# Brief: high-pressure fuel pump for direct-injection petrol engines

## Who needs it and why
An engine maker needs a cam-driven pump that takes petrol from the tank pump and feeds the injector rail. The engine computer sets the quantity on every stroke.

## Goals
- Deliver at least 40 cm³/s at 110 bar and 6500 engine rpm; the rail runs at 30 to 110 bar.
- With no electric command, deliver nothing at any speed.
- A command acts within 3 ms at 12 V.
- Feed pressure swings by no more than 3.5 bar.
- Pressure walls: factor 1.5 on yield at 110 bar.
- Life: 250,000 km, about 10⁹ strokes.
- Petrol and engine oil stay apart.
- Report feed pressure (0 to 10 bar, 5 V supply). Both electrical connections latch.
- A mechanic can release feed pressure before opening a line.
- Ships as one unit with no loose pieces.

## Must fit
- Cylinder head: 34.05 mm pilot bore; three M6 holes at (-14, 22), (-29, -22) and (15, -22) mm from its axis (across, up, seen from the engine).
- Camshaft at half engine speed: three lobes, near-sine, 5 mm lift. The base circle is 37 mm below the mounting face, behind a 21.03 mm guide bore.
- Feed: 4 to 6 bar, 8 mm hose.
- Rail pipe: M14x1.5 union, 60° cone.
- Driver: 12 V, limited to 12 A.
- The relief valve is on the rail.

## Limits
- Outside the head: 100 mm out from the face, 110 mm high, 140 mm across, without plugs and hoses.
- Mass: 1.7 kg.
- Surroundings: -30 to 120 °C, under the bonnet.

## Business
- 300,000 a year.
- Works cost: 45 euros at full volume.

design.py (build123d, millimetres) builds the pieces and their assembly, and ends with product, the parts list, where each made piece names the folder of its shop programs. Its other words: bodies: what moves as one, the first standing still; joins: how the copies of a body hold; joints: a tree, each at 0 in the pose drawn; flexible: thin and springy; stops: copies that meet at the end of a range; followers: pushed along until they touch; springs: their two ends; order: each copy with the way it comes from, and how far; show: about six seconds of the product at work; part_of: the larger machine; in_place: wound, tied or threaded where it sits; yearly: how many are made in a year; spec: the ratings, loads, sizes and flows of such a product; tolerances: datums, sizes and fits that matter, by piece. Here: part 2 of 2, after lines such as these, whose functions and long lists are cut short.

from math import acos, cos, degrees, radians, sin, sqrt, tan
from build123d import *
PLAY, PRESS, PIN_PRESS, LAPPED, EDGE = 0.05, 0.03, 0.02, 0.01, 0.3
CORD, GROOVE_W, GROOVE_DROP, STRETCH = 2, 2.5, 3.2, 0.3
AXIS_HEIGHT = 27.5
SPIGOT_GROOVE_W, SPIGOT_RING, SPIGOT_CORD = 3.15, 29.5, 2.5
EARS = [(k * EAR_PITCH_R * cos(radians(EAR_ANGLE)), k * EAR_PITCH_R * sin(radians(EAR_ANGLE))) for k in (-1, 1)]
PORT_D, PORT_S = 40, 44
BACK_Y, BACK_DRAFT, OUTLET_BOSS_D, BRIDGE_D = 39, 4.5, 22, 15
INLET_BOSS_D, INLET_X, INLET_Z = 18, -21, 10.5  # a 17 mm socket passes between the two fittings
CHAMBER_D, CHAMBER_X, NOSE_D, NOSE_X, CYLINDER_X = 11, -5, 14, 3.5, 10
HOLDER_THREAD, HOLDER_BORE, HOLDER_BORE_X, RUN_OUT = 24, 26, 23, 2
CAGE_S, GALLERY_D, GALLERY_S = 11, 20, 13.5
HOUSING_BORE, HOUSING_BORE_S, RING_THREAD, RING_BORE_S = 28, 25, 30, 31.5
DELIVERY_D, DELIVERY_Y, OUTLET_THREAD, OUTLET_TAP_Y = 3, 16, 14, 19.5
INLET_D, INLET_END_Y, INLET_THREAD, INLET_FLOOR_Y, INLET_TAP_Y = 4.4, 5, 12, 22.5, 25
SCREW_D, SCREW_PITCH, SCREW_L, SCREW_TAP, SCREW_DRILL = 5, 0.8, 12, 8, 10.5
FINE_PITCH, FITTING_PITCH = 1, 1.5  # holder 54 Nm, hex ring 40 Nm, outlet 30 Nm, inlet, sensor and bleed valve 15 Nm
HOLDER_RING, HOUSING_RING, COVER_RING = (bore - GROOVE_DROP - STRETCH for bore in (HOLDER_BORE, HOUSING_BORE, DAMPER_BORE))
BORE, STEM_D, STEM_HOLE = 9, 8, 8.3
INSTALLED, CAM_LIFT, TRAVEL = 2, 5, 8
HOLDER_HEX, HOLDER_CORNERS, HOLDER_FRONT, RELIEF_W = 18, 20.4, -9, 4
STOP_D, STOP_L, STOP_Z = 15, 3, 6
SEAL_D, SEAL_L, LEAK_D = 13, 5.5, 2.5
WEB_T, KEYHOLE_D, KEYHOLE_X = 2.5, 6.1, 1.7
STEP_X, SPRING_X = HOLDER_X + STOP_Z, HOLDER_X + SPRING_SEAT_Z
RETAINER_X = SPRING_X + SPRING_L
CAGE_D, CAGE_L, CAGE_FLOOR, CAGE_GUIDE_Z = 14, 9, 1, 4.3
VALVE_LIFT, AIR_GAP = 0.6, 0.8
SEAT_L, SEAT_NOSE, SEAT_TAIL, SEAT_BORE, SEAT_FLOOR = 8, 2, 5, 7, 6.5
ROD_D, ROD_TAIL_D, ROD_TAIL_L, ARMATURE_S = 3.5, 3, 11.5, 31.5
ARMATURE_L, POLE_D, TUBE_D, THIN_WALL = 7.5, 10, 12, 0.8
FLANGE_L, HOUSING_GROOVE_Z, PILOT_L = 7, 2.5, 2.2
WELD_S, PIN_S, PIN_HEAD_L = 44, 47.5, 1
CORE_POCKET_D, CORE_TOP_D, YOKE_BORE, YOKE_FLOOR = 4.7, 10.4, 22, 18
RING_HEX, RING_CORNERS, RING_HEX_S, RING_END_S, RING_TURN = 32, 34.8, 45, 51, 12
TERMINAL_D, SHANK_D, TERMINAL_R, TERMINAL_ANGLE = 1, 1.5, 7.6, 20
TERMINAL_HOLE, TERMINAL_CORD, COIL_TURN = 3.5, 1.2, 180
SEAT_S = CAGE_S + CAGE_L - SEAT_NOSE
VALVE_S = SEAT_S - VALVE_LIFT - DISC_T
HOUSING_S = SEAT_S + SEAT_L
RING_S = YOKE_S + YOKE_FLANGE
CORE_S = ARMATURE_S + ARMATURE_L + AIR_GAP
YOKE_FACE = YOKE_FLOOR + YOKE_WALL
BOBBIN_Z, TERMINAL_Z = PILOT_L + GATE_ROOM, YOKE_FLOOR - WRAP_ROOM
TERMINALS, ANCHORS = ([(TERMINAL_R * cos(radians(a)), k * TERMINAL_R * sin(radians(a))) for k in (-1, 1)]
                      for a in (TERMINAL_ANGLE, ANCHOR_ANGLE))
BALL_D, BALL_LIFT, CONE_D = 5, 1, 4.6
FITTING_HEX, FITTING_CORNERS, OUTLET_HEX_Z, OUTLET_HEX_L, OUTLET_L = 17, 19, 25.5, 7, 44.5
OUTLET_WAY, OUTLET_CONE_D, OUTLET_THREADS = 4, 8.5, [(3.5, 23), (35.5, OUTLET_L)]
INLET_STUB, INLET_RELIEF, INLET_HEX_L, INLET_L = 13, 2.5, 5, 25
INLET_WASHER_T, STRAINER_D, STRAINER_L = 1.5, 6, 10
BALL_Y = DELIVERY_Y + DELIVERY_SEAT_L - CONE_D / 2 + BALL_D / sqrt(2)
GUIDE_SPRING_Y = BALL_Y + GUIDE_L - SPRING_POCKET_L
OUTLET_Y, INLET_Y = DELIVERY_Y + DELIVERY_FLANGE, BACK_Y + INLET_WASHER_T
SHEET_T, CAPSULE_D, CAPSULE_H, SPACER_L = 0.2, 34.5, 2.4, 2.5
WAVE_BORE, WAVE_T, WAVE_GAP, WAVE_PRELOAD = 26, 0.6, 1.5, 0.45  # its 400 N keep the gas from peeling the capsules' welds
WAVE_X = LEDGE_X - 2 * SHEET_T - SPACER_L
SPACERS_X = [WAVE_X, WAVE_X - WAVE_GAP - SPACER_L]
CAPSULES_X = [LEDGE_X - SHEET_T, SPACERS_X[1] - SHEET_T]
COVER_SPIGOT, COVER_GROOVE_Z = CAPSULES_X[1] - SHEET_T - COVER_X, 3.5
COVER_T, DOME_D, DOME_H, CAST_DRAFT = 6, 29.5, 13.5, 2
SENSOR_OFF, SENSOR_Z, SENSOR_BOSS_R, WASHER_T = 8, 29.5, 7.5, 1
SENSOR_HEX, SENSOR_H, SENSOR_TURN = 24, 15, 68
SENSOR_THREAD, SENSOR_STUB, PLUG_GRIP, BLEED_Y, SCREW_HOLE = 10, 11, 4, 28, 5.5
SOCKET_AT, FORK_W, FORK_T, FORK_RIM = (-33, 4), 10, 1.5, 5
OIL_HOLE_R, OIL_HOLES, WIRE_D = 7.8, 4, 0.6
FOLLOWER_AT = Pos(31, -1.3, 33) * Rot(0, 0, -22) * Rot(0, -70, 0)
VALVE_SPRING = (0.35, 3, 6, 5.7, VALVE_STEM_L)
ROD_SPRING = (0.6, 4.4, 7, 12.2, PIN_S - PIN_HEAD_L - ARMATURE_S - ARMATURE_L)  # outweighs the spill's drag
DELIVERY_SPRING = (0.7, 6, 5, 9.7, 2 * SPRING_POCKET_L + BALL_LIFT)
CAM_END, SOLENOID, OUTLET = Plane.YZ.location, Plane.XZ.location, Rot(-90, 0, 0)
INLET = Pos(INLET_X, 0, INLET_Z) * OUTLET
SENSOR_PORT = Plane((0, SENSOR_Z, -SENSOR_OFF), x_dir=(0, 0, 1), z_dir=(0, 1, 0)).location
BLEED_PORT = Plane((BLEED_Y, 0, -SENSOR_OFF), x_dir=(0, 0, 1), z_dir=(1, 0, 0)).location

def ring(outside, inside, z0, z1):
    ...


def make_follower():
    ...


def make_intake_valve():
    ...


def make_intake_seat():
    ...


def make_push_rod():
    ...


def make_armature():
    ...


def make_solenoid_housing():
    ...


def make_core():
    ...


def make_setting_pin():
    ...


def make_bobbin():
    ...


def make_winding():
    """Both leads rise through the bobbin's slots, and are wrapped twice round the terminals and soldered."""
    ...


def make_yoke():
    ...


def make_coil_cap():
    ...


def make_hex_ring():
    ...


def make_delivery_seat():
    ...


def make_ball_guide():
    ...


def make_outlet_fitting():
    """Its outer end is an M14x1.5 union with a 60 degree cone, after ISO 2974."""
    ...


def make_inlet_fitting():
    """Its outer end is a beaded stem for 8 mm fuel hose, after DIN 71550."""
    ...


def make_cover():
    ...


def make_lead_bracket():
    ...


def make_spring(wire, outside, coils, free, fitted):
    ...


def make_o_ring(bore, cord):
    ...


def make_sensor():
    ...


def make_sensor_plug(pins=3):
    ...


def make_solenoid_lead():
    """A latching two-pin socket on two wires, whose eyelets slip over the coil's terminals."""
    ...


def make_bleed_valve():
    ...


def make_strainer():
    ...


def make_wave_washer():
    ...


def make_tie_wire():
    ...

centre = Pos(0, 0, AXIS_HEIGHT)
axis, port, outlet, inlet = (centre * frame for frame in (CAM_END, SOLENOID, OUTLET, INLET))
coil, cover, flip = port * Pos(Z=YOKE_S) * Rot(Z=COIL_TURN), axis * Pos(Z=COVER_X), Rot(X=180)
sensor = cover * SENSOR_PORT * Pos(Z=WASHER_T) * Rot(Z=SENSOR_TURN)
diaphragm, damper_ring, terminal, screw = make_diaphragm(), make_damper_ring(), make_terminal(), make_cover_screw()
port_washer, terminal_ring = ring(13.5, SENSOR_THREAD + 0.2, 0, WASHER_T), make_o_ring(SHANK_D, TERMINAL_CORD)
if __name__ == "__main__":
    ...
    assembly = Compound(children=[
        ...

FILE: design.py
        port * Pos(Z=CAGE_S + CAGE_FLOOR) * make_spring(*VALVE_SPRING),  # Valve spring-1
        port * Pos(Z=VALVE_S) * make_intake_valve(),  # Intake valve-1
        port * Pos(Z=SEAT_S) * make_intake_seat(),  # Intake seat-1
        port * Pos(Z=ARMATURE_S) * make_push_rod(),  # Push rod-1
        port * Pos(Z=ARMATURE_S) * make_armature(),  # Armature-1

        port * Pos(Z=ARMATURE_S + ARMATURE_L) * make_spring(*ROD_SPRING),  # Rod spring-1
        port * Pos(Z=HOUSING_S) * make_solenoid_housing(),  # Solenoid housing-1
        port * Pos(Z=HOUSING_S + HOUSING_GROOVE_Z) * make_o_ring(HOUSING_RING, CORD),  # Solenoid O-ring-1
        port * Pos(Z=WELD_S) * make_core(),  # Core-1
        port * Pos(Z=PIN_S) * make_setting_pin(),  # Setting pin-1
        coil * Pos(Z=BOBBIN_Z) * make_bobbin(),  # Bobbin-1
        coil * Pos(Z=BOBBIN_Z) * make_winding(),  # Winding-1
        *[coil * Pos(x, y, TERMINAL_Z) * terminal for x, y in TERMINALS],  # Terminal
        coil * make_yoke(),  # Yoke-1
        coil * make_coil_cap(),  # Coil cap-1
        *[coil * Pos(x, y, YOKE_FACE - TERMINAL_CORD / 2) * terminal_ring for x, y in TERMINALS],  # Terminal O-ring
        port * Pos(Z=RING_S) * Rot(Z=RING_TURN) * make_hex_ring(),  # Hex ring-1
        centre * make_solenoid_lead(),  # Solenoid lead-1
        outlet * Pos(Z=DELIVERY_Y) * make_delivery_seat(),  # Delivery seat-1
        outlet * Pos(Z=BALL_Y) * Sphere(BALL_D / 2),  # Ball-1
        outlet * Pos(Z=BALL_Y) * make_ball_guide(),  # Ball guide-1
        outlet * Pos(Z=GUIDE_SPRING_Y) * make_spring(*DELIVERY_SPRING),  # Delivery spring-1
        outlet * Pos(Z=OUTLET_Y) * make_outlet_fitting(),  # Outlet fitting-1
        inlet * Pos(Z=BACK_Y) * ring(16, INLET_THREAD + 0.2, 0, INLET_WASHER_T),  # Inlet washer-1
        inlet * Pos(Z=INLET_Y) * make_inlet_fitting(),  # Inlet fitting-1
        inlet * Pos(Z=INLET_Y - INLET_STUB) * make_strainer(),  # Strainer-1
        *[axis * Pos(Z=x) * side * diaphragm for x in CAPSULES_X for side in (Rot(), flip)],  # Diaphragm
        *[axis * Pos(Z=x) * damper_ring for x in SPACERS_X],  # Damper ring
        axis * Pos(Z=WAVE_X) * flip * make_wave_washer(),  # Wave washer-1
        cover * make_cover(),  # Cover-1
        cover * Pos(Z=COVER_GROOVE_Z) * make_o_ring(COVER_RING, CORD),  # Cover O-ring-1
        cover * make_lead_bracket(),  # Lead bracket-1
        *[cover * Pos(x, y, -COVER_T - under) * flip * screw for (x, y), under in zip(EARS, (FORK_T, 0))],  # Cover screw
        *[cover * place * port_washer for place in (SENSOR_PORT, BLEED_PORT)],  # Port washer
        sensor * make_sensor(),  # Sensor-1
        sensor * Pos(Z=SENSOR_H) * make_sensor_plug(),  # Sensor plug-1
        cover * BLEED_PORT * Pos(Z=WASHER_T) * make_bleed_valve(),  # Bleed valve-1
        centre * FOLLOWER_AT * make_follower(),  # Follower-1
        centre * make_tie_wire(),  # Tie wire-1
    ])


def made(folder, material, finish="stainless steel", threads=()):
    return {"folder": folder, "material": material, "finish": finish, "threads": list(threads)}


def thread(male, d, pitch, z0, z1, frame=Pos()):
    return {"male": male, "d": d, "pitch": pitch, "from": (frame * Pos(Z=z0)).position, "to": (frame * Pos(Z=z1)).position}


def o_ring(bore, cord=CORD):
    return {"bought": f"ORING {bore:g}x{cord:g}", "material": "rubber FKM", "finish": "black rubber"}


def gauged(*fits, faces=()):
    """Each fit is (diameter, z, band); each face is (diameter, z), and is held to 0.02 from the first."""
    datum = {"datums": [[d / 2, 0, z] for d, z in faces[:1]]} if faces else {}
    return datum | {"features": [*[{"at": [d / 2, 0, z], "size": band} for d, z, band in fits],
                                 *[{"at": [d / 2, 0, z], "place": 0.02} for d, z in faces[1:]]]}


def at(x=0, y=0, z=0):
    return [x, y, AXIS_HEIGHT + z]

def put(way, *copies):
    return [{"put": [copy], "from": way, "travel": 70} for copy in copies]


def group(name, first, *steps):
    return {"group": name, "steps": [{"put": [first]}, *steps]}


def slide(name, way, travel):
    return {"name": name, "type": "slide", "on": "frame", "moves": name, "at": at(), "axis": way, "range": [0, travel]}


RIGHT, LEFT, FRONT, BACK, ABOVE = [1, 0, 0], [-1, 0, 0], [0, -1, 0], [0, 1, 0], [0, 0, 1]
STAINLESS, HARD, MAGNETIC = "stainless steel 304", "stainless steel 420", "stainless steel 430"
CASE_STEEL, SPRING_STRIP, COIL_PLASTIC = "case-hardening steel 16MnCr5", "stainless spring steel 301", "PPS-GF40"
SENSOR = "fuel pressure sensor 0-10 bar, 5 V, three-pin socket, M10x1"
PORT_STUB = [thread(True, SENSOR_THREAD, FINE_PITCH, 0, -SENSOR_STUB)]

product = {
    "name": "High-pressure petrol pump for a car engine",
    "yearly": 300000,
    "part_of": "direct-injection petrol engine",  # it has the cam, three M6 bolts, relief valve and fused 12 A coil driver
    "pieces": {
        # A ferritic body grows with heat like the hard pieces that are clamped in it, so their metal seals stay loaded.
        "Body": made("body", MAGNETIC, threads=[
            thread(False, HOLDER_THREAD, FINE_PITCH, HOLDER_BORE_X, CYLINDER_X + RUN_OUT, CAM_END),
            thread(False, RING_THREAD, FINE_PITCH, PORT_S, RING_BORE_S + RUN_OUT, SOLENOID),
            thread(False, OUTLET_THREAD, FITTING_PITCH, BACK_Y, OUTLET_TAP_Y, OUTLET),
            thread(False, INLET_THREAD, FITTING_PITCH, BACK_Y, INLET_TAP_Y, INLET)]),
        "Cylinder": made("cylinder", HARD),

        # Holder, stop ring and ball guide are cut from bar that is sold quenched and tempered.
        "Holder": made("holder", HARD, threads=[thread(True, HOLDER_THREAD, FINE_PITCH, HOLDER_FRONT, -RELIEF_W / 2)]),
        "Stop ring": made("stop_ring", HARD),
        "Plunger": made("plunger", HARD, "polished steel"),
        "Return spring": made("return_spring", "spring steel", "blackened steel"),
        "Retainer": made("retainer", CASE_STEEL, "blackened steel"),
        "Foot cap": made("foot_cap", CASE_STEEL, "blackened steel"),
        "Follower": made("follower", CASE_STEEL, "polished steel"),
        "Valve cage": made("valve_cage", HARD),
        "Valve spring": made("valve_spring", STAINLESS),
        "Intake valve": made("intake_valve", HARD),
        "Intake seat": made("intake_seat", HARD),
        "Push rod": made("push_rod", HARD),
        "Armature": made("armature", MAGNETIC),
        "Rod spring": made("rod_spring", STAINLESS),
        "Solenoid housing": made("solenoid_housing", MAGNETIC),
        "Core": made("core", MAGNETIC),
        "Setting pin": made("setting_pin", STAINLESS),
        "Bobbin": made("bobbin", COIL_PLASTIC, "black plastic"),
        "Terminal": made("terminal", "brass C260", "tin"),
        "Yoke": made("yoke", MAGNETIC),
        "Coil cap": made("coil_cap", COIL_PLASTIC, "black plastic"),
        "Hex ring": made("hex_ring", "bolt steel 23MnB4", "blackened steel",
                         [thread(True, RING_THREAD, FINE_PITCH, FINE_PITCH, RING_HEX_S - RING_S - RUN_OUT)]),
        "Delivery seat": made("delivery_seat", HARD),
        "Ball guide": made("ball_guide", HARD),
        "Delivery spring": made("delivery_spring", STAINLESS),
        "Outlet fitting": made("outlet_fitting", HARD,
                               threads=[thread(True, OUTLET_THREAD, FITTING_PITCH, *span) for span in OUTLET_THREADS]),
        "Inlet fitting": made("inlet_fitting", "brass C260", "brass",
                              [thread(True, INLET_THREAD, FITTING_PITCH, -INLET_STUB, -INLET_RELIEF)]),
        "Diaphragm": made("diaphragm", SPRING_STRIP),
        "Damper ring": made("damper_ring", STAINLESS),
        "Cover": made("cover", "aluminium A380", "cast aluminium"),
        "Lead bracket": made("lead_bracket", STAINLESS),
        "Holder O-ring": o_ring(HOLDER_RING),
        "Solenoid O-ring": o_ring(HOUSING_RING),
        "Cover O-ring": o_ring(COVER_RING),
        "Spigot O-ring": o_ring(SPIGOT_RING, SPIGOT_CORD),
        "Terminal O-ring": o_ring(SHANK_D, TERMINAL_CORD) | {"material": "silicone", "finish": "#b5322a rubber"},
        "Plunger seal": {"bought": f"spring-loaded PTFE rod seal {STEM_D}x{SEAL_D}x{SEAL_L}", "material": "PTFE",
                         "finish": "dark grey plastic", "flexible": True},
        "Ball": {"bought": f"BALL {BALL_D}", "material": HARD, "finish": "stainless steel"},
        "Winding": {"bought": "enamelled copper wire 0.5 mm, class 200, 108 turns, 0.51 ohm, pulsed at 12 V", "material": "copper",
                    "finish": "copper", "grams": 10},
        "Wave washer": {"bought": f"wave spring washer {WAVE_BORE}x{CAPSULE_D}x{WAVE_T}, four waves", "material": SPRING_STRIP,
                        "finish": "stainless steel", "flexible": True},
        "Cover screw": {"bought": f"ISO 14580 M{SCREW_D}x{SCREW_L} six-lobe screw with pin, thread lock", "finish": "zinc steel",
                        "threads": [thread(True, SCREW_D, SCREW_PITCH, 0, -SCREW_L)]},
        "Port washer": {"bought": "DIN 7603 A10x13.5 sealing washer", "material": "aluminium 1050-H14", "finish": "aluminium"},
        "Inlet washer": {"bought": "DIN 7603 A12x16 sealing washer", "material": "copper", "finish": "copper"},
        "Strainer": {"bought": f"fuel basket strainer {STRAINER_D}x{STRAINER_L}", "material": STAINLESS, "finish": "stainless steel"},
        "Sensor": {"bought": SENSOR, "finish": "brass", "grams": 32, "threads": PORT_STUB},
        "Sensor plug": {"bought": SENSOR, "material": "PBT-GF30", "finish": "black plastic", "grams": 5},
        "Solenoid lead": {"bought": "latching two-pin socket on two 50 mm wires, 1 mm2, PTFE-insulated, with eyelets",
                          "material": "PBT-GF30", "finish": "black plastic", "grams": 7},
        "Bleed valve": {"bought": "fuel test valve M10x1 with core and cap", "finish": "nickel", "grams": 14, "threads": PORT_STUB},
        "Tie wire": {"bought": f"soft binding wire {WIRE_D} mm", "material": "copper", "finish": "copper", "flexible": True},
    },
    "tolerances": {
        "Cylinder": gauged((BORE, 0, [-0.002, 0.002])), "Plunger": gauged((BORE - LAPPED, -1, [-0.002, 0.002])),
        "Holder": gauged((STOP_D, STOP_Z + 1, "JS6")), "Stop ring": gauged((STOP_D + PRESS, 1, "js6")),
        # The faces of these five leave the armature 0.05 to 0.25 of travel once the intake valve has shut.
        "Intake seat": gauged(faces=[(SEAT_BORE + 2, 0), (CAGE_D - 2, SEAT_L)]),
        "Solenoid housing": gauged((POLE_D, 1, "JS6"), (YOKE_BORE + PRESS, FLANGE_L + 1, "js6"),
                                   faces=[(TUBE_D, 0), (TUBE_D - 1, WELD_S - HOUSING_S)]),
        "Core": gauged((POLE_D + PIN_PRESS, -1, "js6"), faces=[(TUBE_D - 1, 0), (POLE_D - 2, CORE_S - WELD_S)]),
        "Push rod": gauged(faces=[(1, SEAT_S - VALVE_LIFT - ARMATURE_S), (ROD_D - 0.25, 0)]),
        "Armature": gauged(faces=[(POLE_D - 2, 0), (POLE_D - 2, ARMATURE_L)]),
        "Yoke": gauged((YOKE_BORE, 1, "JS6")),
        "Ball guide": gauged((BALL_D - PRESS, 1, "JS7")),
    },
    "bodies": {"frame": ["Body-1"], "plunger": ["Plunger-1", "Retainer-1", "Foot cap-1"], "rod": ["Push rod-1", "Armature-1"],
               "intake": ["Intake valve-1"], "delivery": ["Ball guide-1", "Ball-1"]},
    "joins": [
        ["Stop ring-1", "Holder-1", "press"], ["Foot cap-1", "Plunger-1", "press"], ["Armature-1", "Push rod-1", "press"],
        ["Intake seat-1", "Solenoid housing-1", "press"], ["Setting pin-1", "Core-1", "press"], ["Yoke-1", "Solenoid housing-1", "press"],
        ["Bobbin-1", "Terminal-1", "overmould"], ["Bobbin-1", "Terminal-2", "overmould"], ["Ball-1", "Ball guide-1", "press"],
        ["Delivery seat-1", "Outlet fitting-1", "press"], ["Strainer-1", "Inlet fitting-1", "press"],
        ["Core-1", "Solenoid housing-1", "press"], ["Core-1", "Solenoid housing-1", "weld"], ["Setting pin-1", "Core-1", "weld"],
        # All welds are by laser; the capsules are welded shut in gas at 3 bar, which is no piece
        ["Diaphragm-1", "Diaphragm-2", "weld"], ["Diaphragm-3", "Diaphragm-4", "weld"],
        ["Winding-1", "Bobbin-1", "linked"], ["Winding-1", "Terminal-1", "solder"], ["Winding-1", "Terminal-2", "solder"],
        *[["Coil cap-1", insert, "overmould"] for insert in ("Yoke-1", "Bobbin-1", "Winding-1", "Terminal-1", "Terminal-2")],
        ["Valve cage-1", "Intake seat-1", "press"], ["Terminal O-ring-1", "Yoke-1", "press"], ["Terminal O-ring-2", "Yoke-1", "press"],
        ["Solenoid lead-1", "Terminal-1", "solder"], ["Solenoid lead-1", "Terminal-2", "solder"],
        ["Solenoid lead-1", "Lead bracket-1", "press"],
        ["Sensor plug-1", "Sensor-1", "crimp"], ["Tie wire-1", "Body-1", "tie"], ["Tie wire-1", "Follower-1", "tie"],
    ],
    # The cam moves the plunger, the magnet the rod, and the fuel the delivery valve; springs return them.
    "joints": [slide("plunger", LEFT, TRAVEL), slide("rod", FRONT, AIR_GAP), slide("intake", FRONT, VALVE_LIFT),
               slide("delivery", BACK, BALL_LIFT)],
    "stops": [
        {"joint": "plunger", "at": 0, "between": ["Plunger-1", "Stop ring-1"]},
        {"joint": "plunger", "at": TRAVEL, "between": ["Plunger-1", "Body-1"]},
        {"joint": "rod", "at": 0, "between": ["Push rod-1", "Intake valve-1"]},
        {"joint": "rod", "at": AIR_GAP, "between": ["Armature-1", "Core-1"]},
        {"joint": "intake", "at": 0, "between": ["Intake valve-1", "Valve cage-1"]},
        {"joint": "intake", "at": VALVE_LIFT, "between": ["Intake valve-1", "Intake seat-1"]},
        {"joint": "delivery", "at": 0, "between": ["Ball-1", "Delivery seat-1"]},
        {"joint": "delivery", "at": BALL_LIFT, "between": ["Ball guide-1", "Outlet fitting-1"]},
    ],
    "followers": [{"joint": "intake", "between": ["Intake valve-1", "Push rod-1"], "toward": 1}],
    "springs": [
        {"copy": "Return spring-1", "from": ["frame", at(SPRING_X)], "to": ["plunger", at(RETAINER_X)]},
        {"copy": "Valve spring-1", "from": ["frame", at(y=-CAGE_S - CAGE_FLOOR)], "to": ["intake", at(y=-VALVE_S)]},
        {"copy": "Rod spring-1", "from": ["rod", at(y=-ARMATURE_S - ARMATURE_L)], "to": ["frame", at(y=PIN_HEAD_L - PIN_S)]},
        {"copy": "Delivery spring-1", "from": ["delivery", at(y=GUIDE_SPRING_Y)],
         "to": ["frame", at(y=GUIDE_SPRING_Y + DELIVERY_SPRING[-1])]},
    ],
    "order": [
        {"put": ["Body-1"]},
        group("inner capsule", "Diaphragm-1", *put(LEFT, "Diaphragm-2")),
        group("outer capsule", "Diaphragm-3", *put(LEFT, "Diaphragm-4")),
        group("cover", "Cover-1", *put(RIGHT, "Cover O-ring-1")),
        *put(LEFT, "@inner capsule", "Damper ring-1", "Wave washer-1", "Damper ring-2", "@outer capsule"),
        *put(LEFT, "@cover", "Lead bracket-1", "Cover screw-1", "Cover screw-2"),
        group("pumping", "Holder-1", *put(LEFT, "Holder O-ring-1", "Plunger seal-1", "Stop ring-1", "Plunger-1", "Cylinder-1")),
        *put(RIGHT, "@pumping", "Return spring-1"),
        {"put": ["Retainer-1"], "path": [[0, -KEYHOLE_X, 0], [20, 0, 0]]},
        *put(RIGHT, "Foot cap-1"),
        group("rod", "Push rod-1", *put(FRONT, "Armature-1")),
        group("intake", "Intake valve-1", *put(BACK, "Valve spring-1", "Valve cage-1")),
        group("coil", "Bobbin-1", *put(FRONT, "Terminal-1", "Terminal-2"), {"put": ["Winding-1"], "in_place": "wound"},
              *put(FRONT, "Yoke-1", "Coil cap-1", "Terminal O-ring-1", "Terminal O-ring-2")),
        group("solenoid", "Core-1",
              *put(BACK, "Setting pin-1", "Solenoid housing-1", "Rod spring-1", "@rod", "Intake seat-1", "@intake", "Solenoid O-ring-1"),
              *put(FRONT, "@coil")),
        *put(FRONT, "@solenoid", "Hex ring-1", "Solenoid lead-1"),
        group("inlet", "Inlet fitting-1", *put(FRONT, "Strainer-1", "Inlet washer-1")),
        group("ball", "Ball guide-1", *put(FRONT, "Ball-1")),
        group("outlet", "Outlet fitting-1", *put(FRONT, "Delivery spring-1", "@ball", "Delivery seat-1")),
        *put(BACK, "@inlet", "@outlet", "Port washer-2", "Bleed valve-1"),
        *put(ABOVE, "Port washer-1"),
        {"put": ["Sensor-1", "Sensor plug-1"], "from": ABOVE, "travel": 30},
        *put(RIGHT, "Spigot O-ring-1"),
        *put(ABOVE, "Follower-1"),
        {"put": ["Tie wire-1"], "in_place": "tied"},
    ],
    "show": [{"move": {"plunger": INSTALLED}, "seconds": 0.3},
             *2 * [{"move": {"plunger": INSTALLED + 1}, "seconds": 0.3},
                   {"move": {"rod": AIR_GAP}, "seconds": 0.2},
                   {"move": {"plunger": INSTALLED + CAM_LIFT, "delivery": BALL_LIFT}, "seconds": 1},
                   {"move": {"rod": 0, "delivery": 0}, "seconds": 0.2},
                   {"move": {"plunger": INSTALLED}, "seconds": 1}],
             {"move": {"plunger": 0}, "seconds": 0.3}],
    "spec": {
        "volts": 12, "use": "vehicle", "celsius": [-30, 120], "size": [133, None, 98],
        "mates": [["Outlet fitting-1", "M14x1.5"]],
        "loads": [{"in": copy, "bar": 110} for copy in ("Cylinder-1", "Valve cage-1", "Outlet fitting-1")] + [{"in": "Cover-1", "bar": 6}],
        "flows": [
            {"of": "petrol", "bar": 6, "in": at(INLET_X, INLET_Y + INLET_L - 1, INLET_Z), "out": at(), "bore": 3,
             "open": {"rod": 0}, "shut": {"rod": AIR_GAP}},
            {"of": "petrol", "bar": 110, "in": at(), "out": at(y=OUTLET_Y + OUTLET_L - 1), "bore": 2.5,
             "open": {"delivery": BALL_LIFT, "rod": AIR_GAP}, "shut": {"delivery": 0, "rod": AIR_GAP}},
        ],
    },
}
